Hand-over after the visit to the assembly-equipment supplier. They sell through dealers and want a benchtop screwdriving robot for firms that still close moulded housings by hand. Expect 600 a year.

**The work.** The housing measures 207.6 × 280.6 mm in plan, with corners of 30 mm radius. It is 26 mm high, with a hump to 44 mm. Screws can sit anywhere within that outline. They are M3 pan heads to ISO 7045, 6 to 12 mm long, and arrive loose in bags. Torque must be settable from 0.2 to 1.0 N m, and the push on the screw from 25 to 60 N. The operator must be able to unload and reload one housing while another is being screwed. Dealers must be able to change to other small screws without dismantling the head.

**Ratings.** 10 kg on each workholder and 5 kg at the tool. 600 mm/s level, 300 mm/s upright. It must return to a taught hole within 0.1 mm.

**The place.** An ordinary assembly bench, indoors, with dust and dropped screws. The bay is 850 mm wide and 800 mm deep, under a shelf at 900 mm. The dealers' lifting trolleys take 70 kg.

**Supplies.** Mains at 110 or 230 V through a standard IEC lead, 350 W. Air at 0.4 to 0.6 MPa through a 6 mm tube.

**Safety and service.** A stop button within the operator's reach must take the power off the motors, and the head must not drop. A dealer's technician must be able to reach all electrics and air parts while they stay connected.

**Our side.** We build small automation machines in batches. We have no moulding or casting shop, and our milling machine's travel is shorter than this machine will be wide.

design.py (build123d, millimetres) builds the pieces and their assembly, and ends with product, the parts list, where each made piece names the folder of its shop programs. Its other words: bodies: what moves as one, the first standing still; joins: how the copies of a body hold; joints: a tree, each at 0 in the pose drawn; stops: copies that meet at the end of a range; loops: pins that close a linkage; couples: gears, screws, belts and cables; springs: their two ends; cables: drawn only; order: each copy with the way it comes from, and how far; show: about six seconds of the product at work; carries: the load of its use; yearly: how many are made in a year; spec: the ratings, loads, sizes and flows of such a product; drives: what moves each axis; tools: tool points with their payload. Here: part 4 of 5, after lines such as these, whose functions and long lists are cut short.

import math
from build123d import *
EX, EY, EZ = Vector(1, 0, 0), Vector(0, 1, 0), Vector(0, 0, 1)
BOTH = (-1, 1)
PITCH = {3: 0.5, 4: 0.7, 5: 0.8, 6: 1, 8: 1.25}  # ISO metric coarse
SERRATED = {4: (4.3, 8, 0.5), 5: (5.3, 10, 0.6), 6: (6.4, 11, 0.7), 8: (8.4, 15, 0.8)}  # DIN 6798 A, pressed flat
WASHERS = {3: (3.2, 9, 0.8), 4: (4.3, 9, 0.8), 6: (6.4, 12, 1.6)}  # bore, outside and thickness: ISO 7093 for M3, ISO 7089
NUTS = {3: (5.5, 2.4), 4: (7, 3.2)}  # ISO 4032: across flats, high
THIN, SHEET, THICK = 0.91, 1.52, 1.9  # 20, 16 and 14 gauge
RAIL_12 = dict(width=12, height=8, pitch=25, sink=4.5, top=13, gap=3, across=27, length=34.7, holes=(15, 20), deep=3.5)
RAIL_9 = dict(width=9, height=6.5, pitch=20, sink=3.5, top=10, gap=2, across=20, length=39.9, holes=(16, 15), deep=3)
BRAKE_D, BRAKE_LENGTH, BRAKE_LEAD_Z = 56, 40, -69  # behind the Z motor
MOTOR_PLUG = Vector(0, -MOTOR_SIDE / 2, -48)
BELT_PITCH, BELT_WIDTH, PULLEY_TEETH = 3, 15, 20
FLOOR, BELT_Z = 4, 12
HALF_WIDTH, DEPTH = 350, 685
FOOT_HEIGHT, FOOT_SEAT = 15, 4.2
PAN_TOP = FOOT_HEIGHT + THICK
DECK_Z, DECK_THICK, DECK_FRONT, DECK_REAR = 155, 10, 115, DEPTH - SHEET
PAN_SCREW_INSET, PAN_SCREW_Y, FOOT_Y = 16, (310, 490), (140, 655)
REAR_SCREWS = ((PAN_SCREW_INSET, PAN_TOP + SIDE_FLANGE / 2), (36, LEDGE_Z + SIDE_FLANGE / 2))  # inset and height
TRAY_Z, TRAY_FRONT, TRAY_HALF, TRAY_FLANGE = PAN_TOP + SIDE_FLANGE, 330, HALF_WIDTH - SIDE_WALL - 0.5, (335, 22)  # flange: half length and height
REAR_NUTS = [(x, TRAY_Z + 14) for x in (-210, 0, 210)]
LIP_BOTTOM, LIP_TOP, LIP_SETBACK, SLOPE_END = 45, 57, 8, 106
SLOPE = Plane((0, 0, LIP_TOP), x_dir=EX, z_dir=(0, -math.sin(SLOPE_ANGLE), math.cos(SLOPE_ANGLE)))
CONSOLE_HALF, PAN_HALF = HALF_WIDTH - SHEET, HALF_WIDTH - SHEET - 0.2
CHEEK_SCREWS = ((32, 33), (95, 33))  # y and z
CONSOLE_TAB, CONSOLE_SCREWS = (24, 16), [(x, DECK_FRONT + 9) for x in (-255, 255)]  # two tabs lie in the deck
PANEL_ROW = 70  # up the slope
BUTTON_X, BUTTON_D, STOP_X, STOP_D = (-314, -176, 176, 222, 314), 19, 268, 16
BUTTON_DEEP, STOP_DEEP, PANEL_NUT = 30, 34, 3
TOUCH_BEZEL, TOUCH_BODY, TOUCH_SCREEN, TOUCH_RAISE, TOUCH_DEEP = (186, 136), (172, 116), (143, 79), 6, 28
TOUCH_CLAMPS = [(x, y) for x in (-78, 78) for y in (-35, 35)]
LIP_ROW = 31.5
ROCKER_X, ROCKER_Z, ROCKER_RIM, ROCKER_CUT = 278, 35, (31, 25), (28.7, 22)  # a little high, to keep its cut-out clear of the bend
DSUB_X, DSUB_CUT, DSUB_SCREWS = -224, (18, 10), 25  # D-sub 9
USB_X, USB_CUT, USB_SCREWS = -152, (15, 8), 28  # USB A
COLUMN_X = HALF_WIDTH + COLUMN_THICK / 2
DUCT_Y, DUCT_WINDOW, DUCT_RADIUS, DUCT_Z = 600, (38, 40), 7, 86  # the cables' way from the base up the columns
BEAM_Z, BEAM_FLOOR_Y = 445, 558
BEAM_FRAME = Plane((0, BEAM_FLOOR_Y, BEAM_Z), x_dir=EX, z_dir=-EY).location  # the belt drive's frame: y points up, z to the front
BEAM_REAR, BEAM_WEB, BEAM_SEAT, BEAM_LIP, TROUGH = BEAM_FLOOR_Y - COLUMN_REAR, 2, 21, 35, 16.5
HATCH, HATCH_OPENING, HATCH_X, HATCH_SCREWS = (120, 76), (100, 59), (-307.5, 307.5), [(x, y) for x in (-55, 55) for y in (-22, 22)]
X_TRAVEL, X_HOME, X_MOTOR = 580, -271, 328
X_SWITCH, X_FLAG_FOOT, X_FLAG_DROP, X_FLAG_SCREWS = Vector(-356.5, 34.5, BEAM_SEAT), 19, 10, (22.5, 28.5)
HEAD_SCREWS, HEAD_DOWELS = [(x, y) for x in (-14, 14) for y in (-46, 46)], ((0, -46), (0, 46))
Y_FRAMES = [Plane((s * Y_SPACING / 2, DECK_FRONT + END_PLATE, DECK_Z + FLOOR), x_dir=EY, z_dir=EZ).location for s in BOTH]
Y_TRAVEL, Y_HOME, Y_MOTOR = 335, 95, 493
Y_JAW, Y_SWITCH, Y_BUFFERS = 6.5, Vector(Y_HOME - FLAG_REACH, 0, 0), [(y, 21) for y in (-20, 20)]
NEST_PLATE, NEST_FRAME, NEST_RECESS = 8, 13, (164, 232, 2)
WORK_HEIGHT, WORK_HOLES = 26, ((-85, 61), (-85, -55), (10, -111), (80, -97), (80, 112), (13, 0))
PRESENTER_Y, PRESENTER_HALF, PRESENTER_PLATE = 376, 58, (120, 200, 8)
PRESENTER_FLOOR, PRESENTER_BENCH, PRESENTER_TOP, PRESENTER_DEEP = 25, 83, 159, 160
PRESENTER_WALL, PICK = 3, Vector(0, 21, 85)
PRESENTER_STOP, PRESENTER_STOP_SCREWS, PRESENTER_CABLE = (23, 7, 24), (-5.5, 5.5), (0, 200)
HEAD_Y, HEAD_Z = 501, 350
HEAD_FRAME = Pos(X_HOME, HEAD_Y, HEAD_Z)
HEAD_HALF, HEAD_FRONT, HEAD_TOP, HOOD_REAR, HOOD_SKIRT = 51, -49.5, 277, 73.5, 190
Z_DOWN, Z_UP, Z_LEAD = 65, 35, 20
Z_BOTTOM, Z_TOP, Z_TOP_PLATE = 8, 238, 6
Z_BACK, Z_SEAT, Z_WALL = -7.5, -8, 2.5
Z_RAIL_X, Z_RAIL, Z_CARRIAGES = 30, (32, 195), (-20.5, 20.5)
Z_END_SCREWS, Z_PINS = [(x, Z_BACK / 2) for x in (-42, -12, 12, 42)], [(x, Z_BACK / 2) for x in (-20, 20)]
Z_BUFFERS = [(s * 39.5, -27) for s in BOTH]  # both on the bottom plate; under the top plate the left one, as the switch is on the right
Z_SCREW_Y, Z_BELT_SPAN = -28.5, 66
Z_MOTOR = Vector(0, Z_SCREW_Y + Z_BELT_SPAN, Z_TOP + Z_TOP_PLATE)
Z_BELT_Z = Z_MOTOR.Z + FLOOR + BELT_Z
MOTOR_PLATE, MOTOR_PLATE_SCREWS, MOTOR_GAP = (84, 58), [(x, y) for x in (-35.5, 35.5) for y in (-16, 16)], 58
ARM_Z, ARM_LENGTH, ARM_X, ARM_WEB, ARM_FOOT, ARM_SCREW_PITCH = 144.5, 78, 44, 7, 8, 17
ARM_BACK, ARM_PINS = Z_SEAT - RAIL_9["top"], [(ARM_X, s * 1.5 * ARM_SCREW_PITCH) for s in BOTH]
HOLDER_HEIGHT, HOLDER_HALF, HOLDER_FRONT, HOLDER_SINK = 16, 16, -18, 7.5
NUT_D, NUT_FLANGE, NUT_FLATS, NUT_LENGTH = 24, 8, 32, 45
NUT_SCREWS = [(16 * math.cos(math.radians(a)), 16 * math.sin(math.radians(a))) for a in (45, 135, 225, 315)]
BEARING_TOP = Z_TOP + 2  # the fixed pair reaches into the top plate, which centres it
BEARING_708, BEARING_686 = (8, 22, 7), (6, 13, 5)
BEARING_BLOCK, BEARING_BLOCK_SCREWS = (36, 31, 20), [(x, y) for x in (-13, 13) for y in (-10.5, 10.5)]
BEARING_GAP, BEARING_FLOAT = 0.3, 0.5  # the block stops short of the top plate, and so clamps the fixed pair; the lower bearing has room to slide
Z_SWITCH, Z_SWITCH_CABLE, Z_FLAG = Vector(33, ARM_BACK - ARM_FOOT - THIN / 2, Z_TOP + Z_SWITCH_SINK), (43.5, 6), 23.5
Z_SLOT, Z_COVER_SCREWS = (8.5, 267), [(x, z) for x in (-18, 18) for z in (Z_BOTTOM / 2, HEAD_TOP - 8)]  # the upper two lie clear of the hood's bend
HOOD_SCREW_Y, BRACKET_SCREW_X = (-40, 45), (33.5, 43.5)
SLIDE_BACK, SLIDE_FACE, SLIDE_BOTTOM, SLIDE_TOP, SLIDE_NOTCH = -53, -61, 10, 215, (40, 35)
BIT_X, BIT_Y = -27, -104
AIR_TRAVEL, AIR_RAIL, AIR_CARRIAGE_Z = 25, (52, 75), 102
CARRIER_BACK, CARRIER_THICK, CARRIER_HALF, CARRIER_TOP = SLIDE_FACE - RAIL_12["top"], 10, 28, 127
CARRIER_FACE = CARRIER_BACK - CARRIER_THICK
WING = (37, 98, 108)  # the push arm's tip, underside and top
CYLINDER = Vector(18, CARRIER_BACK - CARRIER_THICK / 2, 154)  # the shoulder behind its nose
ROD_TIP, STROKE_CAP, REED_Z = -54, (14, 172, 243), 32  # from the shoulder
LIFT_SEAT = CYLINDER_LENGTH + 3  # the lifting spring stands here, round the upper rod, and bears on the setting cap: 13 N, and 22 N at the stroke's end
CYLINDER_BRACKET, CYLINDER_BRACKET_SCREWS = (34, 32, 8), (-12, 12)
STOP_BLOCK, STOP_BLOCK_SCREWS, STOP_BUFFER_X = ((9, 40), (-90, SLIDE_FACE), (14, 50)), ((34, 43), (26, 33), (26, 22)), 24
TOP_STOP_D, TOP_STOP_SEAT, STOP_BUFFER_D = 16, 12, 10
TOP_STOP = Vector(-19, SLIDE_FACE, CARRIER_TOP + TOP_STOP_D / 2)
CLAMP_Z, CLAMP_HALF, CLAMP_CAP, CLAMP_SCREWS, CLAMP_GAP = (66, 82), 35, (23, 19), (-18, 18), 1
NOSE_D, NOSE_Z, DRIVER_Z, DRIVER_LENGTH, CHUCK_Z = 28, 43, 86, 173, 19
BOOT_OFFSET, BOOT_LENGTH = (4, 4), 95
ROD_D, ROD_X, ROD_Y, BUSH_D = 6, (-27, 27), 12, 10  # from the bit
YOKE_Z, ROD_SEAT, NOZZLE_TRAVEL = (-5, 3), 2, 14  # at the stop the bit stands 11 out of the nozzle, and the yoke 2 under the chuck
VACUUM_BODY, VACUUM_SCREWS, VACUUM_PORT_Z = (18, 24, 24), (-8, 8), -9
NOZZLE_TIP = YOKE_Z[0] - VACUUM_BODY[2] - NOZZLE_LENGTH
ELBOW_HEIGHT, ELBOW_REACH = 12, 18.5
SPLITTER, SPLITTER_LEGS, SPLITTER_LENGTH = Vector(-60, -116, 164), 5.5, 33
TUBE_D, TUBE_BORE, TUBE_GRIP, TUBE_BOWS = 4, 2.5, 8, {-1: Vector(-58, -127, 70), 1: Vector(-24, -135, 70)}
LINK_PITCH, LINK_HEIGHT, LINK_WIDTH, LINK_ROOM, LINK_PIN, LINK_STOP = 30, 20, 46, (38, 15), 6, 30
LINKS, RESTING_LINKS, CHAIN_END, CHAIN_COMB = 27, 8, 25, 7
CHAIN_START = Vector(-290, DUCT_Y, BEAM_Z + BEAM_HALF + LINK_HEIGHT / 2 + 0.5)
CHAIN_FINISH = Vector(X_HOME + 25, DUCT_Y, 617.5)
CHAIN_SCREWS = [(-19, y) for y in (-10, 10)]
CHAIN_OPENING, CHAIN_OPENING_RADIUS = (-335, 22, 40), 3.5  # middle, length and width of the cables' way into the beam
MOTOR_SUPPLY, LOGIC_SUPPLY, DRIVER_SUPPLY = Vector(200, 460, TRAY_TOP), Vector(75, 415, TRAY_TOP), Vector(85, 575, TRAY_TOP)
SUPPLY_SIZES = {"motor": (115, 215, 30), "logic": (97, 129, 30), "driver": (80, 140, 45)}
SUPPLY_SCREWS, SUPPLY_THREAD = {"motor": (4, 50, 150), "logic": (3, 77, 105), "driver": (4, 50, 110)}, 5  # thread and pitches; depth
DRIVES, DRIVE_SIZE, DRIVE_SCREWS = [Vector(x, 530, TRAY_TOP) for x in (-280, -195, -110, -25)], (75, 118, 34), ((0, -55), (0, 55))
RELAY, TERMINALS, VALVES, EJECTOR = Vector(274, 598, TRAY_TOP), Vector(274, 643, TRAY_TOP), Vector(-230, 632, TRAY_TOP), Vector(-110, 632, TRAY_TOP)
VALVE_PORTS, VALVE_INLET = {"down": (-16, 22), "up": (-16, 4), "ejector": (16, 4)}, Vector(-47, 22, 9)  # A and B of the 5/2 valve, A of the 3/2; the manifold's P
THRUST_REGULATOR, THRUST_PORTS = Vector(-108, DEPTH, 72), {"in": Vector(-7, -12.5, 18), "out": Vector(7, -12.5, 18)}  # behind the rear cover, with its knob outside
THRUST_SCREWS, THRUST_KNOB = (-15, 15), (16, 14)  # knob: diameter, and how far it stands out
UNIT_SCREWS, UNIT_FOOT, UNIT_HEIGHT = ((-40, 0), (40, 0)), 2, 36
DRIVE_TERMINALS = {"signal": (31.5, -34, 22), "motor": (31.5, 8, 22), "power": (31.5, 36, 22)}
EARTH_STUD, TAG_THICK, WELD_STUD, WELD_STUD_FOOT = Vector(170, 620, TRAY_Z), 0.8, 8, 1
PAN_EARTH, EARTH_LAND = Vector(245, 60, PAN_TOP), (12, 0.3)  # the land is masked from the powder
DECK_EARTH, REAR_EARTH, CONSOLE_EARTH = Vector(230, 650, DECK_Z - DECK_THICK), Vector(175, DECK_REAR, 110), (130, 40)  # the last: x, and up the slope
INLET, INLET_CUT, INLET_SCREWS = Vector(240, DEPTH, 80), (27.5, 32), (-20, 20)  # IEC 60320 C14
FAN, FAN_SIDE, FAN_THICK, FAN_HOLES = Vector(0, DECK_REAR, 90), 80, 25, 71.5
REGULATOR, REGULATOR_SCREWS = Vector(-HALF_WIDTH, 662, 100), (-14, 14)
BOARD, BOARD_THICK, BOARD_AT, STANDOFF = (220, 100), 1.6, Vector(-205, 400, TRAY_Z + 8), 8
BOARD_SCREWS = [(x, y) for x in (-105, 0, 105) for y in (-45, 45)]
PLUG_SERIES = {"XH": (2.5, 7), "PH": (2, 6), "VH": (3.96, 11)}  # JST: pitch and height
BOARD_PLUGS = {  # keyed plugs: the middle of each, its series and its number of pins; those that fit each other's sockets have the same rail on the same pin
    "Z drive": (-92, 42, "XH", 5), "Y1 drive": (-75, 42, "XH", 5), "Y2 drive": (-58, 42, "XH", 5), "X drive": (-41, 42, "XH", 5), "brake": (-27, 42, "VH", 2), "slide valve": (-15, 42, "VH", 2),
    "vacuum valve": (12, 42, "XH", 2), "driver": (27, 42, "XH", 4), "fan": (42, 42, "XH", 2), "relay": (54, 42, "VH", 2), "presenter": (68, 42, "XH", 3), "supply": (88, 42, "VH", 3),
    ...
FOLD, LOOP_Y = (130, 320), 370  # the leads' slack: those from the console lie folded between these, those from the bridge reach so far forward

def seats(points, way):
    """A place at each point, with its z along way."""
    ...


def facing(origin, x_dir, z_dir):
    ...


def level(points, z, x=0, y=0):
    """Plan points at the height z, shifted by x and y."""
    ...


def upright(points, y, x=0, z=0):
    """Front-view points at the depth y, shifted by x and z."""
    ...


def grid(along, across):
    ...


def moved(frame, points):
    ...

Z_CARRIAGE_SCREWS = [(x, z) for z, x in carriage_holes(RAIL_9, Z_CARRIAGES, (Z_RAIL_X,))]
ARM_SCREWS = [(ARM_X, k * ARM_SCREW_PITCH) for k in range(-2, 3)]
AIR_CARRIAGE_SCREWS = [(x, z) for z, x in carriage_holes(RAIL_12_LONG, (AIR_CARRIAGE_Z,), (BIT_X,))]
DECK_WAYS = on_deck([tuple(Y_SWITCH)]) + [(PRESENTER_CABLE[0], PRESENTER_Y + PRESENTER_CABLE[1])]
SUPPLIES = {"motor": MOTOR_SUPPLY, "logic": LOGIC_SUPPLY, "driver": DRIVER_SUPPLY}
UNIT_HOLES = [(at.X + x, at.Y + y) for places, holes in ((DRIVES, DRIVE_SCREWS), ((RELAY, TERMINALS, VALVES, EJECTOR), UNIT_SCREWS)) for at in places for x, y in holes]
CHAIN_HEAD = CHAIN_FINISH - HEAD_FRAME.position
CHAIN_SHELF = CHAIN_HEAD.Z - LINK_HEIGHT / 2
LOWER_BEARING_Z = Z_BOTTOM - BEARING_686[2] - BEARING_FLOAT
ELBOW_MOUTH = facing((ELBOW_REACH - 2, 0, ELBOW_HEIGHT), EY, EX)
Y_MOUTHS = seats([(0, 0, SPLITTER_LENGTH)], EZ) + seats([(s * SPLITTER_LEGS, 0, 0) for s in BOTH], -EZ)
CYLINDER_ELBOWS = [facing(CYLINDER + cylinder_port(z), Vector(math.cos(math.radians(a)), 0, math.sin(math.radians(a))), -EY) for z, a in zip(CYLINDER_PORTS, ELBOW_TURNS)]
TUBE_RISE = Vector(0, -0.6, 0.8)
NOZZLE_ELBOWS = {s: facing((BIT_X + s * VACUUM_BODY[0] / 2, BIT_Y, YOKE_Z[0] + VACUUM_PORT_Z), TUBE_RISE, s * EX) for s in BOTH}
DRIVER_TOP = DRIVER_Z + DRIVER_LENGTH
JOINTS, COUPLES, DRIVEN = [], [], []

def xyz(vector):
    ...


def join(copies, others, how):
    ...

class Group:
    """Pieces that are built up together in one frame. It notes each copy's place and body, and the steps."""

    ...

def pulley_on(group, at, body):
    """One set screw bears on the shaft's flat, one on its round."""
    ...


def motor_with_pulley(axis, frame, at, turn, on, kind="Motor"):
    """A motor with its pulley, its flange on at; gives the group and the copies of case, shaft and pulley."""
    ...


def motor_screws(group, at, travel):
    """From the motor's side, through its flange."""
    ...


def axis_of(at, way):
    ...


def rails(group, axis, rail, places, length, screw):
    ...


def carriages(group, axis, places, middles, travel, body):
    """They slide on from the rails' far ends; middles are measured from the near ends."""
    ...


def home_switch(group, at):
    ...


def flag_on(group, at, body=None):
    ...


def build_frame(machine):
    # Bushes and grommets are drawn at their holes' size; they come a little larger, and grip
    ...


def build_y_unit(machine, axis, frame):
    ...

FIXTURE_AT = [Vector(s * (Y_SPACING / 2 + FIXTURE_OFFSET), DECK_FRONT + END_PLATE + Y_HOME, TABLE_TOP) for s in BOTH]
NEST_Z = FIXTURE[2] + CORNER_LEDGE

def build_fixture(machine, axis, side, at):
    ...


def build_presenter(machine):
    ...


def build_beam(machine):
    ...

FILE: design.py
def build_z_unit(machine):
    car, slide, screw = "x carriage", "z slide", "z screw"
    axis = lambda z: Pos(0, Z_SCREW_Y, z)
    head, top = Group("head", HEAD_FRAME, car), Z_TOP + Z_TOP_PLATE
    head.steps = machine.steps
    channel = Group("z housing", HEAD_FRAME, car)
    housing = channel.put("Z housing")
    channel.pins(level(Z_PINS, Z_BOTTOM), -EZ, housing)
    channel.pins(level(Z_PINS, Z_TOP), EZ, housing)
    head.take(channel, -EY, 30)
    head.screws("Button", 5, 16, upright(HEAD_SCREWS, Z_BACK, z=BEAM_Z - HEAD_Z), -EY, 70)
    tracks = [facing((s * Z_RAIL_X, Z_SEAT, Z_RAIL[0]), EZ, -EY) for s in BOTH]
    rails(head, "Z", RAIL_9, tracks, Z_RAIL[1], 10)
    carriages(head, "Z", tracks, [ARM_Z + z - Z_RAIL[0] for z in Z_CARRIAGES], 150, slide)
    head.put("Z arm", [Pos(0, 0, ARM_Z)], -EY, 50, slide)
    arm = Group("left arm", HEAD_FRAME * Pos(0, 0, ARM_Z) * Rot(0, 180, 0), slide)
    arm.pins(upright(ARM_PINS, SLIDE_BACK), -EY, arm.put("Z arm"))
    head.take(arm, -EY, 50)
    head.screws("Cap", 3, 6, upright([(s * x, z) for s in BOTH for x, z in Z_CARRIAGE_SCREWS], ARM_BACK - ARM_FOOT + 4.5, z=ARM_Z), -EY, 50, slide)
    flag_on(head, facing((Z_RAIL_X, ARM_BACK - ARM_FOOT, ARM_Z + Z_FLAG), -EZ, -EY), slide)

    spindle, flange = Group("ball screw", HEAD_FRAME, slide), ARM_Z + HOLDER_HEIGHT / 2
    shaft, nut = spindle.unit([("Ball screw", axis(0), screw), ("Ball nut", axis(flange))])
    spindle.put("Nut holder", [axis(ARM_Z)], -EZ, 170)
    spindle.screws("Cap", 4, 16, level(NUT_SCREWS, flange + NUT_FLANGE, y=Z_SCREW_Y), EZ, 130)
    spindle.put("Bearing block", [axis(Z_TOP - BEARING_GAP)], EZ, 70, car)
    for k in (2, 1):
        at = axis(BEARING_TOP - k * BEARING_708[2])
        spindle.unit([("Fixed bearing outer", at, car), ("Fixed bearing inner", at, screw)], EZ, 60)
    spindle.put("Lock nut", [axis(BEARING_TOP)], EZ, 50, screw)
    head.take(spindle, -EY, 60)
    head.screws("Cap", 5, 20, [(s * Z_RAIL_X, Z_SCREW_Y + HOLDER_FRONT + HOLDER_SINK, ARM_Z) for s in BOTH], -EY, body=slide)

    foot = Group("z foot", HEAD_FRAME, car)
    foot.put("Z bottom plate")
    join(foot.unit([("Floating bearing outer", axis(LOWER_BEARING_Z)), ("Floating bearing inner", axis(LOWER_BEARING_Z), screw)], EZ, 20)[1:], [shaft], "press")
    foot.put("Lower Z buffer", seats(level(Z_BUFFERS, Z_BOTTOM), EZ), EZ, 20)
    head.take(foot, -EZ, 35)
    head.screws("Cap", 4, 16, level(Z_END_SCREWS, 0), -EZ, 25)

    crown = Group("z crown", HEAD_FRAME, car)
    crown.put("Z top plate")
    home_switch(crown, facing(Z_SWITCH, EX, -EZ))
    crown.put("Upper Z buffer", seats(level(Z_BUFFERS[:1], Z_TOP), -EZ), -EZ, 20)
    head.take(crown, EZ, 100)
    head.screws("Countersunk", 4, 14, level(Z_END_SCREWS, top), EZ)
    head.screws("Cap", 4, 14, level(BEARING_BLOCK_SCREWS, top, y=Z_SCREW_Y), EZ)
    screw_pulley = pulley_on(head, axis(Z_BELT_Z) * Rot(180, 0, 0), screw)
    motor, case, rotor, motor_pulley = motor_with_pulley("z", HEAD_FRAME, Z_MOTOR, 180, car, "Brake motor")
    motor.put("Z motor plate", [Pos(Z_MOTOR)], EZ, 40)
    motor_screws(motor, Z_MOTOR, 110)
    head.take(motor, EZ, 120)
    (belt,) = head.put("Z belt", [axis(Z_BELT_Z - BELT_WIDTH / 2) * Rot(0, 0, 90)], in_place="wound")  # endless: it goes over the flanges while the motor is slid in
    clamps = level(MOTOR_PLATE_SCREWS, Z_MOTOR.Z + FLOOR, y=Z_MOTOR.Y)
    head.put("Washer M4", seats(clamps, EZ), EZ, 40)
    head.screws("Cap", 4, 10, [p + EZ * WASHERS[4][2] for p in clamps], EZ)

    hood, middle = Group("hood", HEAD_FRAME, car), Z_TOP + Z_TOP_PLATE / 2
    shell = hood.put("Hood")
    join(hood.put("Clinch nut M3", seats(upright(Z_COVER_SCREWS[1::2], HEAD_FRONT + SHEET), EY), EY, 20), shell, "press")
    head.take(hood, EZ, 100)
    for s in BOTH:
        head.screws("Button", 3, 8, [(s * HEAD_HALF, y, middle) for y in HOOD_SCREW_Y], s * EX)
    head.put("Z cover", way=EZ, travel=HEAD_TOP + 10)
    for length, points in ((8, Z_COVER_SCREWS[::2]), (6, Z_COVER_SCREWS[1::2])):
        head.screws("Button", 3, length, upright(points, HEAD_FRONT - SHEET), -EY)
    shelf = Group("chain bracket", HEAD_FRAME, car)
    bracket = shelf.put("Chain bracket")
    join(shelf.put("Clinch nut M3", seats(level(CHAIN_SCREWS, CHAIN_SHELF - THICK, CHAIN_HEAD.X, CHAIN_HEAD.Y), -EZ), -EZ, 20), bracket, "press")
    head.take(shelf, EY, 30)
    head.screws("Button", 3, 10, [(x, HOOD_REAR + THICK, middle) for x in BRACKET_SCREW_X], EY, 70)

    head.joint("z", "slide", car, slide, (0, Z_SCREW_Y, ARM_Z), EZ, range=[-Z_DOWN, Z_UP])
    head.joint(screw, "hinge", car, screw, (0, Z_SCREW_Y, Z_TOP), EZ)
    COUPLES.append({"follows": screw, "drive": "z", "ratio": -360 / Z_LEAD, "between": [shaft, nut], "unit": True})
    COUPLES.append({"follows": "z motor", "drive": screw, "between": [motor_pulley, screw_pulley], "belt": belt})
    DRIVEN.append({"joint": "z", "by": [case, rotor], "rated": 110, "peak": 320, "speed": 300, "brake": True})  # 0.4 N m at 900 rpm and 1.15 N m near rest, less a tenth


def elbows(group, kind, places):
    return [group.unit([(kind, at), (f"{kind} collar", at * ELBOW_MOUTH)], axis_of(at, EZ), 30)[0] for at in places]


def build_tool(machine):
    slide, air, bit = "z slide", "air slide", Pos(BIT_X, BIT_Y, 0)
    plate, clamp_z = Group("slide plate", HEAD_FRAME, slide), sum(CLAMP_Z) / 2
    plate.put("Slide plate")
    track = [facing((BIT_X, SLIDE_FACE, AIR_RAIL[0]), EZ, -EY)]
    rails(plate, "Air", RAIL_12, track, AIR_RAIL[1], 10)
    plate.put("Cylinder bracket", [Pos(CYLINDER)], -EY, 30)
    plate.screws("Countersunk", 4, 16, [(CYLINDER.X + x, SLIDE_BACK, CYLINDER.Z - CYLINDER_BRACKET[2] / 2) for x in CYLINDER_BRACKET_SCREWS], EY)
    machine.take(plate, -EY, 30)
    plate.steps = machine.steps
    plate.screws("Button", 4, 16, upright([(s * x, z) for s in BOTH for x, z in ARM_SCREWS], SLIDE_FACE, z=ARM_Z), -EY, 70)
    carriages(plate, "Air", track, [AIR_CARRIAGE_Z - AIR_RAIL[0]], 210, air)
    plate.put("Top stop", seats([TOP_STOP], -EY), -EY, 30)
    plate.screws("Cap", 5, 20, [TOP_STOP - EY * TOP_STOP_SEAT], -EY)
    barrel, rod, *_ = plate.unit([("Cylinder", Pos(CYLINDER)), ("Piston rod", Pos(CYLINDER), air), ("Reed switch", Pos(CYLINDER + EZ * REED_Z)), ("Lifting spring", Pos(CYLINDER + EZ * LIFT_SEAT))], EZ, 190)
    plate.put("Nose nut M20", seats([CYLINDER - EZ * CYLINDER_BRACKET[2]], -EZ), -EZ, 150)
    plate.put("Jam nut M6", [Pos(CYLINDER.X, CYLINDER.Y, WING[2])], -EZ, 120, air)
    elbows(plate, "Throttle elbow", CYLINDER_ELBOWS)

    carrier = Group("carrier", HEAD_FRAME, air)
    clamp = carrier.put("Driver clamp", [bit])
    join(carrier.put("Guide bush", [bit * Pos(x, ROD_Y, CLAMP_Z[0]) for x in ROD_X], EZ, 30), clamp, "press")
    carrier.put("Driver carrier", way=EY, travel=20)
    carrier.screws("Countersunk", 4, 16, [(BIT_X + x, CARRIER_BACK, clamp_z) for x in CLAMP_SCREWS], EY)
    plate.take(carrier, -EZ, 130)
    plate.screws("Cap", 3, 10, upright(AIR_CARRIAGE_SCREWS, CARRIER_FACE + 3), -EY, 50, air)
    stop = Group("stop block", HEAD_FRAME, slide)
    stop.put("Stop block")
    stop.put("Stop buffer", [Pos(STOP_BUFFER_X, CYLINDER.Y, STOP_BLOCK[2][1])], EZ, 20)
    plate.take(stop, -EY, 70)
    plate.screws("Cap", 4, 30, upright(STOP_BLOCK_SCREWS, STOP_BLOCK[1][0] + 5), -EY)

    tool = Group("tool", HEAD_FRAME, air)
    tool.steps = machine.steps
    case, nose, _, chuck, _ = tool.unit([("Driver case", bit), ("Driver nose", bit), ("Driver boot", bit * Pos(*BOOT_OFFSET, DRIVER_TOP)), ("Driver chuck", bit, "spindle"), ("Bit", bit, "spindle")], -EY, 50)
    cap = tool.put("Clamp cap", [bit], -EY, 30)
    tool.screws("Cap", 4, 30, [(BIT_X + x, BIT_Y - CLAMP_CAP[1], clamp_z) for x in CLAMP_SCREWS], -EY)
    join([nose], clamp + cap, "clamp")

    nozzle = Group("nozzle", HEAD_FRAME * bit, "nozzle")
    nozzle.put("Vacuum body", [Pos(0, 0, YOKE_Z[0])])
    nozzle.put("Bit seal", [Pos(0, 0, YOKE_Z[0] - 0.95)], EZ, 20)
    yoke = Group("yoke", HEAD_FRAME * bit, "nozzle")
    bar = yoke.put("Yoke")
    join(yoke.put("Bit bush", [Pos(0, 0, YOKE_Z[0])], EZ, 20), bar, "press")
    nozzle.take(yoke, EZ, 20)
    nozzle.screws("Countersunk", 3, 16, [(0, y, YOKE_Z[1]) for y in VACUUM_SCREWS], EZ)
    nozzle.put("Guide rod", [Pos(x, ROD_Y, YOKE_Z[1] - ROD_SEAT) for x in ROD_X], EZ, 20)
    nozzle.screws("Cap", 3, 12, [(x, ROD_Y, YOKE_Z[0]) for x in ROD_X], -EZ)
    nozzle.put("Nozzle", [Pos(0, 0, YOKE_Z[0] - VACUUM_BODY[2])], -EZ, 20)
    ports = elbows(nozzle, "Elbow", [bit.inverse() * at for at in NOZZLE_ELBOWS.values()])
    nozzle.put("Nozzle spring", [Pos(x, ROD_Y, YOKE_Z[1]) for x in ROD_X], EZ, 90)
    tool.take(nozzle, -EZ, 90)
    tops = [Vector(BIT_X + x, BIT_Y + ROD_Y, CLAMP_Z[1]) for x in ROD_X]
    tool.put("Large washer M3", seats(tops, EZ), body="nozzle", path=[(0, 0, 5), (0, -60, 0)])
    tool.screws("Button", 3, 6, [p + EZ * WASHERS[3][2] for p in tops], EZ, 320, "nozzle")
    feed = Group("vacuum feed", HEAD_FRAME, "nozzle")
    fitting = feed.unit([("Y fitting", Pos(SPLITTER))] + [("Y fitting collar", Pos(SPLITTER) * mouth) for mouth in Y_MOUTHS])[0]
    for piece, port in zip(("Left vacuum tube", "Right vacuum tube"), ports):
        join(feed.put(piece, way=-EZ, travel=20), [fitting, port], "press")  # gripped by the fittings' collets
    tool.take(feed, TUBE_RISE, 60)

    tool.joint("air slide", "slide", slide, air, (BIT_X, SLIDE_FACE, AIR_CARRIAGE_Z), -EZ, range=[0, AIR_TRAVEL])
    tool.joint("spindle", "hinge", air, "spindle", (BIT_X, BIT_Y, NOSE_Z), -EZ)
    tool.joint("nozzle", "slide", air, "nozzle", (BIT_X, BIT_Y + ROD_Y, clamp_z), EZ, range=[0, NOZZLE_TRAVEL])
    DRIVEN.append({"joint": "air slide", "by": [barrel, rod], "rated": 132, "peak": 158, "speed": 200})  # lifting: 20 bore less the 8 rod, at 5 and 6 bar
    DRIVEN.append({"joint": "spindle", "by": [case, chuck], "rated": 1.2, "peak": 1.2, "speed": 6000})  # free speed; the torque is the clutch's top setting, held only while a screw seats


def chain_pins(bends):
    """Each pin of the drag chain, and the heading of the link after it."""
    at, heading, pins = CHAIN_START, 0, []
    for bend in bends:
        heading += bend
        pins.append((at, heading))
        at += Vector(math.cos(math.radians(heading)), 0, math.sin(math.radians(heading))) * LINK_PITCH
    return pins


def chain_bends(travel):
    """The bend at each pin when the head has travelled so far."""
    start, count = LINKS / 2, 180 / LINK_STOP
    for _ in range(40):
        bends = [max(0, min(k + 0.5, start + count) - max(k - 0.5, start)) * 180 / count for k in range(LINKS + 1)]
        miss = CHAIN_FINISH + EX * travel - chain_pins(bends)[-1][0]
        start, count = start + miss.X / (2 * LINK_PITCH), count + miss.Z / LINK_PITCH
    return bends


CHAIN_BENDS = chain_bends(0)
CHAIN_PINS = chain_pins(CHAIN_BENDS)
LINK_BODIES = ["frame"] * RESTING_LINKS + [f"link {k + 1}" for k in range(RESTING_LINKS, LINKS)]


def build_chain(machine):
    floor = -LINK_ROOM[1] / 2
    last = machine.put("Chain anchor", [Pos(CHAIN_START)], EY, 70)
    machine.screws("Countersunk", 3, 6, [CHAIN_START + p for p in level(CHAIN_SCREWS, floor)], EZ, 25)
    machine.put("Chain end", [Pos(CHAIN_FINISH)], EZ, 30, "x carriage")
    machine.screws("Countersunk", 3, 6, [CHAIN_FINISH + p for p in level(CHAIN_SCREWS, floor)], EZ, body="x carriage")
    for k, (body, (at, heading)) in enumerate(zip(LINK_BODIES, CHAIN_PINS)):
        link = machine.put("Chain link", [Pos(at) * Rot(0, -heading, 0)], body=body, in_place="threaded")  # each link snaps onto the last one's pins
        if k < RESTING_LINKS:
            join(link, last, "linked")
        else:
            swing = [round(-CHAIN_BENDS[k] - (k > RESTING_LINKS), 1), round(LINK_STOP - CHAIN_BENDS[k] + 1, 1)]
            machine.joint(body, "hinge", LINK_BODIES[k - 1], body, at, -EY, range=swing, limp=True)  # the links' moulded stops give this range and are not drawn
        last = link


LIP_AT = lambda x, z=LIP_ROW: facing((x, LIP_SETBACK, z), EX, -EY)
ON_SLOPE = lambda x, z=0: SLOPE.location * Pos(x, PANEL_ROW, z)


TAG_STACK = TAG_THICK + SERRATED[4][2]
TRAY_TAGS = [Pos(EARTH_STUD + EZ * (SHEET + k * (TAG_STACK + NUTS[4][1]))) * Rot(0, 0, turn) for k, turn in enumerate((0, 270))]  # the inlet's earth has a nut of its own
DECK_LAND = facing(DECK_EARTH + EZ * EARTH_LAND[1], -EY, -EZ)
DECK_TAG = DECK_LAND * Pos(0, 0, SERRATED[4][2])
PAN_STUD, REAR_STUD = facing(PAN_EARTH, EY, EZ), facing(REAR_EARTH, EX, -EY)
CONSOLE_STUD = facing(SLOPE.from_local_coords((*CONSOLE_EARTH, -SHEET)), EX, -SLOPE.z_dir)
ON_STUD = Pos(0, 0, WELD_STUD_FOOT)


def earth_tag(group, at, travel):
    for piece, z in (("Earth tag", 0), ("Serrated washer M4", TAG_THICK), ("Nut M4", TAG_STACK)):
        group.put(piece, [at * Pos(0, 0, z)], axis_of(at, EZ), travel)


def earth_point(group, at, sheet, travel):
    """The stud is welded to the bare sheet, and capped while that is coated."""
    join(group.put("Weld stud", [at], axis_of(at, EZ), travel), sheet, "weld")
    earth_tag(group, at * ON_STUD, travel)


def build_pan(machine):
    machine.put("Serrated washer M4", [DECK_LAND], -EZ, 150)
    machine.put("Earth tag", [DECK_TAG], -EZ, 150)
    machine.screws("Button", 4, 6, [DECK_TAG.position - EZ * TAG_THICK], -EZ, 150)
    pan = Group("pan")
    sheet = pan.put("Pan")
    earth_point(pan, PAN_STUD, sheet, 40)
    for side in BOTH:
        join(pan.put("Clinch nut M4", seats([(side * (PAN_HALF - THICK), y, z) for y, z in CHEEK_SCREWS], -side * EX), -side * EX, 20), sheet, "press")
    for piece, x, pitch in (("Serial socket", DSUB_X, DSUB_SCREWS), ("USB socket", USB_X, USB_SCREWS)):
        pan.put(piece, [LIP_AT(x)], path=[(0, 20, 0), (0, 0, 40)])
        pan.screws("Cap", 3, 5, [(x + s * pitch / 2, LIP_SETBACK, LIP_ROW) for s in BOTH], -EY)
    join(pan.unit([(piece, LIP_AT(ROCKER_X, ROCKER_Z)) for piece in ("Mains switch", "Mains rocker")], -EY, 30)[:1], sheet, "snap")
    machine.take(pan, -EZ, 60)
    edge = HALF_WIDTH - PAN_SCREW_INSET
    machine.screws("Button", 5, 8, [(s * edge, y, FOOT_HEIGHT) for s in BOTH for y in PAN_SCREW_Y], -EZ)
    feet = [Vector(s * edge, y, FOOT_HEIGHT) for s in BOTH for y in FOOT_Y]
    machine.put("Foot", seats(feet, -EZ), -EZ, 20)
    machine.screws("Cap", 5, 12, [p - EZ * FOOT_SEAT for p in feet], -EZ)
    machine.put("Regulator", [facing(REGULATOR, -EY, -EX)], -EX, 50)
    machine.screws("Button", 3, 6, [REGULATOR + Vector(-2, y, 0) for y in REGULATOR_SCREWS], -EX)


def build_tray(machine):
    """It is built and wired on the bench, takes the machine's leads while it lies behind the base, and then slides in."""
    tray = Group("tray")
    sheet = tray.put("Tray")
    join(tray.put("Clinch nut M4", seats(upright(REAR_NUTS, DECK_REAR - SHEET), -EY), -EY, 20), sheet, "press")
    join(tray.put("Clinch nut M3", seats(level(UNIT_HOLES, TRAY_Z), -EZ), -EZ, 20), sheet, "press")
    join(tray.put("Standoff", [Pos(p) for p in level(BOARD_SCREWS, TRAY_Z, BOARD_AT.X, BOARD_AT.Y)], -EZ, 20), sheet, "press")
    join(tray.put("Earth stud", [Pos(EARTH_STUD)], -EZ, 20), sheet, "press")
    for at in TRAY_TAGS:
        earth_tag(tray, at, 40)
    tray.put("Controller board", [Pos(BOARD_AT)], EZ, 40)
    tray.screws("Button", 3, 6, [BOARD_AT + p for p in level(BOARD_SCREWS, BOARD_THICK)], EZ)
    for kind, at in SUPPLIES.items():
        m, *pitches = SUPPLY_SCREWS[kind]
        tray.put(f"{kind.title()} supply", [Pos(at)], EZ, 60)
        tray.screws("Button", m, m + 2, level(grid(*pitches), TRAY_Z, at.X, at.Y), -EZ)
    for piece, places, holes in (("Stepper drive", DRIVES, DRIVE_SCREWS), ("Stop relay", [RELAY], UNIT_SCREWS), ("Terminal block", [TERMINALS], UNIT_SCREWS),
                                 ("Valve block", [VALVES], UNIT_SCREWS), ("Ejector", [EJECTOR], UNIT_SCREWS)):
        tray.put(piece, [Pos(at) for at in places], EZ, 60)
        tray.screws("Button", 3, 6, [at + p for at in places for p in level(holes, UNIT_FOOT)], EZ, 60)
    rear = Group("rear cover")
    earth_point(rear, REAR_STUD, rear.put("Rear cover"), 30)
    rear.put("Fan", [facing(FAN, EX, -EY)], -EY, 20)
    rear.screws("Button", 4, 30, upright(grid(FAN_HOLES, FAN_HOLES), DEPTH, FAN.X, FAN.Z), EY)
    rear.put("Nut M4", seats(upright(grid(FAN_HOLES, FAN_HOLES), DECK_REAR - FAN_THICK, FAN.X, FAN.Z), -EY), -EY, 20)
    rear.put("Mains inlet", [facing(INLET, -EX, EY)], EY, 40)
    rear.screws("Countersunk", 3, 8, [INLET + Vector(x, 3, 0) for x in INLET_SCREWS], EY)
    rear.put("Nut M3", seats([INLET + Vector(x, -SHEET, 0) for x in INLET_SCREWS], -EY), -EY, 40)
    rear.put("Thrust regulator", [facing(THRUST_REGULATOR, -EX, EY)], -EY, 40)
    rear.screws("Button", 3, 6, [THRUST_REGULATOR + EX * x for x in THRUST_SCREWS], EY)
    tray.take(rear, EY, 50)
    tray.screws("Button", 4, 6, upright(REAR_NUTS, DEPTH), EY)
    machine.take(tray, EY, DEPTH - TRAY_FRONT + 20)
    machine.screws("Button", 4, 8, upright([(s * (HALF_WIDTH - inset), z) for s in BOTH for inset, z in REAR_SCREWS], DEPTH), EY)


def build_covers(machine):
    """They go on when all leads are laid and plugged in."""
    beam = Group("hatches", BEAM_FRAME)
    beam.steps = machine.steps
    beam.put("Motor hatch", [Pos(x, 0, BEAM_REAR) for x in HATCH_X], -EZ, 20)
    beam.screws("Button", 3, 5, [p for x in HATCH_X for p in level(HATCH_SCREWS, BEAM_REAR - SHEET, x)], -EZ)

    console, out = Group("console"), SLOPE.z_dir
    shell = console.put("Console")
    for side in BOTH:
        join(console.put("Cheek", [Pos(side * (HALF_WIDTH - SHEET / 2), 0, 0)], side * EX, 20), shell, "weld")
    earth_point(console, CONSOLE_STUD, shell, 120)
    behind = lambda x: ON_SLOPE(x, -SHEET - PANEL_NUT)
    console.put("Push button", [ON_SLOPE(x) for x in BUTTON_X], out, 50)
    console.put("Button nut", [behind(x) for x in BUTTON_X], -out, 120)
    console.unit([("Stop switch", ON_SLOPE(STOP_X)), ("Stop mushroom", ON_SLOPE(STOP_X))], out, 50)
    console.put("Stop nut", [behind(STOP_X)], -out, 120)
    bezel, glass = console.unit([("Touch panel", ON_SLOPE(0)), ("Touch screen", ON_SLOPE(0))], out, 50)
    join([glass], [bezel], "glue")  # as sold
    console.put("Panel clamp", [ON_SLOPE(0, -TOUCH_DEEP) * Pos(x, y) * Rot(0, 0, 0 if x > 0 else 180) for x, y in TOUCH_CLAMPS], -out, 120)
    console.screws("Button", 3, 6, moved(ON_SLOPE(0), level(TOUCH_CLAMPS, -TOUCH_DEEP - 1)), -out, 120)
    machine.take(console, path=[(0, -5, 0), (0, 0, 10), (0, -150, 0)])
    for side in BOTH:
        machine.screws("Button", 4, 6, [(side * HALF_WIDTH, y, z) for y, z in CHEEK_SCREWS], side * EX)
    machine.screws("Button", 4, 8, level(CONSOLE_SCREWS, DECK_Z), EZ)


MACHINE = Group("machine")
build_frame(MACHINE)
for _axis, _frame in zip(("y1", "y2"), Y_FRAMES):
    build_y_unit(MACHINE, _axis, _frame)
build_presenter(MACHINE)
build_beam(MACHINE)
build_z_unit(MACHINE)
build_tool(MACHINE)
build_chain(MACHINE)
build_pan(MACHINE)
build_tray(MACHINE)
build_covers(MACHINE)
TABLES = [build_fixture(MACHINE, axis, side, at) for axis, side, at in zip(("y1", "y2"), BOTH, FIXTURE_AT)]


# ================================================================ cables and tubes
def cable(d, finish, *runs):
    """Each run is a body and its corners. A corner is rounded by 3.2 diameters, or by its fourth number."""
    corners = [(body, Vector(*tuple(p)[:3]), (*p, 3.2 * d)[3]) for body, points in runs for p in points]
    legs = [b[1] - a[1] for a, b in zip(corners, corners[1:])]
    through = [[corners[0][0], xyz(corners[0][1]), xyz(legs[0].normalized())]]
    for (body, at, radius), before, after in zip(corners[1:], legs, legs[1:]):
        a, b = before.normalized(), after.normalized()
        back = min(radius * math.tan(math.radians(a.get_angle(b)) / 2), 0.49 * before.length + 0.49 * before.length * (before is legs[0]), 0.49 * after.length + 0.49 * after.length * (after is legs[-1]))
        through += [[body, xyz(at), xyz(a)]] if back < 0.5 else [[body, xyz(at - a * back), xyz(a)], [body, xyz(at + b * back), xyz(b)]]
    return {"d": d, "finish": finish, "through": through + [[corners[-1][0], xyz(corners[-1][1]), xyz(legs[-1].normalized())]]}


def rising(at, z):
    """From a terminal that faces up to the height z."""
    return [at, (at.X, at.Y, z)]


def leaving(at, way, length):
    return [Vector(at), Vector(at) + way * length]


def in_base(d, finish, start, end, *between):
    return cable(d, finish, ("frame", [*start, *between, *end[::-1]]))


def looped(start, x, z):
    """From the tray forward to LOOP_Y, and across there: slack for drawing the tray out."""
    at = Vector(start[-1])
    return [*start, (at.X, LOOP_Y, at.Z), (x, LOOP_Y, z)]


def to_front(d, finish, start, end, x, layer=0):
    """From the tray to the front of the base. Its slack lies folded on the pan, from x to the right."""
    (near, far), step, low = FOLD, 7 * d, PAN_TOP + 1 + (layer + 0.5) * (d + 0.2)
    fold = [(x, far, Vector(start[-1]).Z), (x, near, low), (x + step, near, low), (x + step, far, low), (x + 2 * step, far, low), (x + 2 * step, near, low)]
    return in_base(d, finish, start, end, *fold)


def plug(name, z, side=0):
    """From the middle of a plug on the board, or from one side's pin of two."""
    x, y, series, _ = BOARD_PLUGS[name]
    pitch, high = PLUG_SERIES[series]
    return rising(BOARD_AT + Vector(x + side * pitch / 2, y, BOARD_THICK + high), z)


def terminal(kind, at, k, z):
    width, length, _ = SUPPLY_SIZES[kind]
    return rising(at + Vector((k - 3) * (width - 16) / 7, length / 2 - 8, 20), z)


def port(at, x, y, z):
    return rising(at + Vector(x, y, UNIT_HEIGHT), z)


def drive_terminal(axis, which, z):
    return rising(DRIVES[("Z", "Y1", "Y2", "X").index(axis)] + Vector(DRIVE_TERMINALS[which]), z)


def behind_slope(x, deep, y=0):
    return leaving((ON_SLOPE(x, -deep) * Pos(0, y, 0)).position, -SLOPE.z_dir, 22)


def behind_lip(x, deep, z=LIP_ROW):
    return [(x, LIP_SETBACK + deep, z), (x, 90, z)]


def from_switch(at, length):
    """From a home switch's socket."""
    return moved(at, [(0, 0, -1), (0, 0, -length)])


def from_tag(at, length=25):
    return moved(at, [(16, 0, 2.2), (16 + length, 0, 2.2)])


def on_head(points):
    return [(*(HEAD_FRAME.position + Vector(*tuple(p)[:3])), *tuple(p)[3:]) for p in points]


def to_head(d, finish, start, lane, *runs):
    """From the base up the left column, through the beam and the drag chain, and on along the runs in the head's frame."""
    y, x, low, turn = DUCT_Y + lane, -COLUMN_X - 2, DUCT_Z - 6, -HALF_WIDTH + 52 + lane
    if Vector(start[0]).X > turn:  # the plugs at the board's left edge lie far enough forward as they are
        start = looped(start, turn, Vector(start[-1]).Z)
    rise = [(turn, y, low), (x, y, low), (x, y, BEAM_Z - 30), (CHAIN_OPENING[0] - 3, y, BEAM_Z + 15), (CHAIN_OPENING[0] - 3, y, CHAIN_START.Z)]
    links = [(body, [(*((a[0] + b[0]) / 2 + EY * lane), 0)]) for body, a, b in zip(LINK_BODIES, CHAIN_PINS, CHAIN_PINS[1:])]
    route = cable(d, finish, ("frame", start + rise), *links, ("x carriage", [(CHAIN_FINISH.X - 15, y, CHAIN_FINISH.Z, 0)]), *[(body, on_head(points)) for body, points in runs])
    for point in route["through"]:  # in the chain it follows each link
        if point[0] in LINK_BODIES[RESTING_LINKS:]:
            heading = math.radians(CHAIN_PINS[LINK_BODIES.index(point[0])][1])
            point[2] = xyz((math.cos(heading), 0, math.sin(heading)))
    return route


def out_of(elbow, length):
    return moved(elbow, [(ELBOW_REACH + length, 0, ELBOW_HEIGHT), (ELBOW_REACH - 2 - TUBE_GRIP, 0, ELBOW_HEIGHT)])

def make_cables():
    black, grey, tube, earth, air = "black rubber", "grey plastic", "#dcdcd4 plastic", "#9bb52a plastic", "#3f7fd0 plastic"
    car, lane_y, top = "x carriage", lambda lane: CHAIN_HEAD.Y + lane, CHAIN_HEAD.Z
    down = lambda lane, x, z: [(x, lane_y(lane), top), (x, lane_y(lane), z)]
    beside = lambda lane, z, x: [*down(lane, -22, z), (x, lane_y(lane), z), (x, 45, z, 30)]
    boot = Vector(BIT_X + BOOT_OFFSET[0], BIT_Y + BOOT_OFFSET[1], DRIVER_TOP + BOOT_LENGTH)
    z_plug, brake = Z_MOTOR + Vector(0, -MOTOR_PLUG.Y - 4, MOTOR_PLUG.Z), Z_MOTOR + Vector(0, BRAKE_D / 2, BRAKE_LEAD_Z)
    poles = list(zip(BOTH, ("red plastic", "black plastic")))
    inlet = lambda x: leaving(INLET + Vector(x, -24, 0), -EY, 35)
    valve = lambda name, z: port(VALVES, *VALVE_PORTS[name], z)
    cables = [
        # mains and earth
        to_front(6, black, inlet(-6), behind_lip(ROCKER_X + 6, 17, ROCKER_Z), 200),
        to_front(6, black, port(TERMINALS, 24, 8, 90), behind_lip(ROCKER_X - 6, 17, ROCKER_Z), 200, 1),
        in_base(3, earth, inlet(7), from_tag(TRAY_TAGS[0])),
        in_base(3, earth, from_tag(TRAY_TAGS[1]), port(TERMINALS, 8, 8, 75), (170, 579, 75)),
        in_base(3, earth, looped(port(TERMINALS, -24, 8, 110), DECK_EARTH.X, DECK_EARTH.Z - 2.4), from_tag(DECK_TAG)),
        in_base(3, earth, from_tag(REAR_STUD * ON_STUD, 20), port(TERMINALS, -8, 8, REAR_EARTH.Z), (211, 620, REAR_EARTH.Z)),
        to_front(3, earth, port(TERMINALS, -8, -8, 96), from_tag(CONSOLE_STUD * ON_STUD, 14), 145),
        to_front(3, earth, port(TERMINALS, 8, -8, 100), from_tag(PAN_STUD * ON_STUD), 145, 1),
        in_base(6, black, port(TERMINALS, -24, -8, 82), terminal("logic", LOGIC_SUPPLY, 6, 82)),
        in_base(6, black, port(TERMINALS, 24, -8, 82), port(RELAY, -8, 11, 82)),
        in_base(6, black, port(RELAY, 8, -11, 82), terminal("motor", MOTOR_SUPPLY, 6, 82)),
        in_base(6, black, port(RELAY, -24, -11, 90), terminal("driver", DRIVER_SUPPLY, 6, 90)),
        # 48 V and 24 V
        in_base(5, "red plastic", terminal("motor", MOTOR_SUPPLY, 3, 76), drive_terminal("X", "power", 76)),
        *[in_base(5, "red plastic", [Vector(p) + EY * s for p in drive_terminal(a, "power", 68)], [Vector(p) + EY * s for p in drive_terminal(b, "power", 68)])
          for a, b, s in (("X", "Y2", 7), ("Y2", "Y1", -7), ("Y1", "Z", 7))],
        in_base(4, "red plastic", terminal("logic", LOGIC_SUPPLY, 0, 72), plug("supply", 72)),
        # signals
        *[in_base(4, grey, plug(f"{axis} drive", 66), drive_terminal(axis, "signal", 66)) for axis in ("Z", "Y1", "Y2", "X")],
        in_base(3, grey, plug("slide valve", 74), port(VALVES, -16, -24, 74)),
        in_base(3, grey, plug("vacuum valve", 78), port(VALVES, 16, -24, 78)),
        in_base(3, grey, plug("vacuum switch", 82), port(EJECTOR, 18, 0, 82)),
        in_base(4, grey, plug("driver", 86), terminal("driver", DRIVER_SUPPLY, 0, 86)),
        in_base(3, grey, plug("relay", 94), port(RELAY, -24, 11, 94)),
        *[in_base(1.5, colour, plug("fan", FAN.Z, s), leaving(FAN + Vector(-FAN_SIDE / 2, -12 + s, 0), -EX, 25 - s), (-65 + s, 620, FAN.Z)) for s, colour in poles],
        in_base(4, black, looped(plug("presenter", 126), 0, 126), leaving((0, PRESENTER_Y + PRESENTER_DEEP, DECK_Z + 40), EY, PRESENTER_CABLE[1] - PRESENTER_DEEP), (*DECK_WAYS[-1], 126)),
        *[to_front(1.5, colour, plug(name, 56 + s, s), behind_slope(x + s * 4, BUTTON_DEEP), lane, s > 0)
          for name, x, lane in zip(("left start", "reset", "feed", "pause", "right start"), BUTTON_X, (-315, -288, -16, 12, 40)) for s, colour in poles],
        to_front(4, grey, plug("stop", 70), behind_slope(STOP_X, STOP_DEEP), 72),
        to_front(4, grey, plug("panel", 66), behind_slope(-30, TOUCH_DEEP), -140),
        to_front(4, grey, plug("serial", 58), behind_lip(DSUB_X, 16), -260),
        in_base(4, black, behind_lip(USB_X, 16), behind_slope(-55, TOUCH_DEEP), (-90, 120, 45)),
    ]
    for axis, frame, lane in zip(("Y1", "Y2"), Y_FRAMES, (-194, -72)):
        (socket_at,) = moved(frame, [(Y_MOTOR + MOTOR_PLUG.Y + 4, 0, MOTOR_PLUG.Z - FLOOR)])
        cables += [to_front(3, grey, plug(f"{axis} home", 62), from_switch(frame * Pos(Y_SWITCH), 45), lane),
                   in_base(5, black, looped(drive_terminal(axis, "motor", 72), socket_at.X, socket_at.Z), leaving(socket_at, -EY, 45))]
    (socket_at,) = moved(BEAM_FRAME, [(X_MOTOR + MOTOR_PLUG.Y + 4, 0, MOTOR_PLUG.Z - FLOOR)])
    right, under, edge = COLUMN_X + 2, BEAM_Z - 34.5, DUCT_Y - 16
    cables += [
        in_base(3, grey, plug("X home", 98), from_switch(BEAM_FRAME * Pos(X_SWITCH), edge - BEAM_FLOOR_Y + BEAM_SEAT), (-307, LOOP_Y, 98), (-330, LOOP_Y, 98), (-330, edge, 98), (X_SWITCH.X, edge, 98)),
        in_base(5, black, looped(drive_terminal("X", "motor", 122), 320, 122), leaving(socket_at, -EX, 36), (320, socket_at.Y, DUCT_Z), (right, socket_at.Y, DUCT_Z), (right, socket_at.Y, under), (socket_at.X - 36, socket_at.Y, under)),
        # air
        in_base(6, air, looped(leaving(REGULATOR + EX * 16, EX, 60), -326, 60), leaving(VALVES + VALVE_INLET, -EX, 49)),
        in_base(4, air, valve("ejector", 76), port(EJECTOR, -8, 0, 76)),
        in_base(4, air, valve("down", 108), rising(THRUST_REGULATOR + THRUST_PORTS["in"], 108)),
        # to the head
        to_head(5, black, drive_terminal("Z", "motor", 92), 15.2, (car, [*down(15.2, -22, z_plug.Z), (0, lane_y(-12), z_plug.Z), z_plug])),
        to_head(3, grey, plug("brake", 131), 10.1, (car, [*down(10.1, -16, brake.Z), (0, lane_y(-14), brake.Z), brake])),
        to_head(3, grey, plug("Z home", 88), 6.5, (car, [*down(6.5, -16, 204), (40, 84, 198), (*Z_SWITCH_CABLE, 198), (*Z_SWITCH_CABLE, Z_SWITCH.Z + 22), *from_switch(facing(Z_SWITCH, EX, -EZ), 22)[::-1]])),
        to_head(5, black, terminal("driver", DRIVER_SUPPLY, 3, 137), 1.9, (car, [(-30, lane_y(1.9), top - 2, 30), (-62, 60, 225, 30), (-70, 0, 262, 40)]), ("z slide", [(16, -45, 405, 30)]),
                ("air slide", [(boot.X + 2, boot.Y + 3, 400, 40), (boot.X, boot.Y, boot.Z + 12, 60), boot])),
        to_head(3, grey, plug("slide switch", 83), -2.7, (car, beside(-2.7, 224, 54)),
                ("z slide", [(58, -40, 275, 30), (48, -66, 232, 20), (CYLINDER.X, CYLINDER.Y + 14, 228), (CYLINDER.X, CYLINDER.Y + 14, CYLINDER.Z + REED_Z + 12)])),
        to_head(4, tube, valve("up", 76), -6.8, (car, beside(-6.8, 212, 55)), ("z slide", [(64, -45, 262, 50), *out_of(CYLINDER_ELBOWS[0], 32)])),
        to_head(4, tube, rising(THRUST_REGULATOR + THRUST_PORTS["out"], 114), -11.4, (car, beside(-11.4, 218, 58)), ("z slide", [(62, -45, 295, 40), *out_of(CYLINDER_ELBOWS[1], 26)])),
        to_head(4, tube, port(EJECTOR, -24, 0, 86), -16, (car, beside(-16, 229, 56)), ("z slide", [(66, -10, 290, 60), (76, -35, 375, 60), (20, -65, 412, 55)]),
                ("air slide", [(-30, -95, 380, 70), (SPLITTER.X + 8, SPLITTER.Y + 4, 265, 200)]), ("nozzle", [(SPLITTER.X, SPLITTER.Y, 215, 100), SPLITTER + EZ * (SPLITTER_LENGTH - TUBE_GRIP)])),
    ]
    return cables


def make_show():
    bit = HEAD_FRAME.position + Vector(BIT_X, BIT_Y, NOZZLE_TIP - AIR_TRAVEL)
    pick, now, show = Vector(0, PRESENTER_Y, DECK_Z) + PICK, {"x": 0, "y1": 0, "y2": 0}, []
    free = (15, 21)

    def travel(seconds, **goal):
        count = max(1, math.ceil(abs(goal.get("x", now["x"]) - now["x"]) / 16))
        for k in range(1, count + 1):
            pose = {axis: round(now[axis] + (value - now[axis]) * k / count, 2) for axis, value in goal.items()}
            bends = chain_bends(pose["x"])
            links = {LINK_BODIES[n]: round(bends[n] - CHAIN_BENDS[n], 2) for n in range(RESTING_LINKS, LINKS) if n not in free}
            show.append({"move": {**pose, **links}, "seconds": round(seconds / count, 3), "steady": True})
        now.update(goal)

    def stroke(z, **then):
        show.append({"move": {"z": round(z - bit.Z, 1), "air slide": AIR_TRAVEL}, "seconds": 0.35})
        if then:
            show.append({"move": {"z": round(z - bit.Z - 2.5, 1), "nozzle": 2.5, **then}, "seconds": 0.5, "steady": True})
            show.append({"move": {"z": round(z - bit.Z, 1), "nozzle": 0}, "seconds": 0.1})
        show.append({"move": {"z": 0, "air slide": 0}, "seconds": 0.35})

    hole = FIXTURE_AT[0] + Vector(*WORK_HOLES[-1], NEST_Z + NEST_PLATE + WORK_HEIGHT)
    travel(1.2, x=pick.X - bit.X, y1=bit.Y - hole.Y)
    stroke(pick.Z + 2.4)
    travel(0.8, x=hole.X - bit.X)
    stroke(hole.Z, spindle=1440)
    travel(1.8, x=FIXTURE_AT[1].X + WORK_HOLES[3][0] - bit.X, y1=0, y2=Y_TRAVEL)
    return show


# ================================================================ pieces
AL, EXTRUDED, SHEET_AL, STEEL, PHENOLIC = "aluminium 6061-T6", "aluminium 6063-T6", "aluminium 5052-H32", "steel DC01", "phenolic laminate"
WHITE, SILVER, PROFILE, AMBER = "#e9edf2 paint", "aluminium", "aluminium", "#d98a1e plastic"
MADE = [
    (EXTRUDED, PROFILE, ["Left side", "Right side", "Left column", "Right column", "Beam", "Beam cover", "Y housing", "Z housing"]),
    (AL, WHITE, ["Deck"]),
    (STEEL, WHITE, ["Pan", "Rear cover", "Console", "Cheek"]),
    (STEEL, "zinc steel", ["Belt pad", "Home flag", "X flag", "Chain bracket"]),
    ("galvanised steel DX51D", "zinc steel", ["Tray"]),
    (SHEET_AL, SILVER, ["Y cover", "Z cover", "Hood", "Motor hatch"]),
    (SHEET_AL, "#93a3b3 paint", ["Beam cap"]),
    (AL, SILVER, ["Idler fork", "Toothed jaw", "Back jaw", "Y idler plate", "Y end plate", "Y saddle", "Table", "Presenter plate", "Presenter stop", "Beam idler plate", "Beam end plate", "X saddle", "Jaw spacer",
                  "Z bottom plate", "Z top plate", "Z motor plate", "Bearing block", "Z arm", "Nut holder", "Slide plate", "Cylinder bracket", "Stop block", "Driver carrier", "Driver clamp", "Clamp cap", "Yoke", "Vacuum body"]),
    (PHENOLIC, "#a8501a plastic", ["Fixture base"]),
    (PHENOLIC, AMBER, ["Nest plate", "Left nest frame", "Right nest frame"]),
    ("acetal (POM)", "#6f9f88 plastic", ["Corner block"]),
    ("hardened shaft steel", "steel", ["Guide rod"]),
    ("stainless steel 303", "stainless steel", ["Nozzle"]),
    ("stainless steel 304", "stainless steel", ["Nozzle spring"]),
    ("FR4", "green plastic", ["Controller board"]),
]


def threads(points, way, m, depth, male=False, pitch=None):
    """Threads that start at the points, on a face that looks along way."""
    return [{"male": male, "d": m, "pitch": pitch or PITCH[m], "from": xyz(p), "to": xyz(Vector(p) - way * depth)} for p in points]


def sold(name, parts, **more):
    """One bought unit; each of its parts has a material, a finish, grams and perhaps threads."""
    return {piece: {"bought": name, "material": material, "finish": finish, "grams": grams, **({"threads": rest[0]} if rest else {}), **more} for piece, (material, finish, grams, *rest) in parts.items()}


def guide_set(axis, rail, length, count, grams_a_mm, grams):
    carriage = ("steel", "steel", grams, threads(level(grid(*rail["holes"]), rail["top"]), EZ, 3, rail["deep"]))
    return sold(f"miniature profile rail {rail['width']}, {length} long, with {count}", {f"{axis} rail": ("steel", "steel", round(grams_a_mm * length)), f"{axis} carriage": carriage})
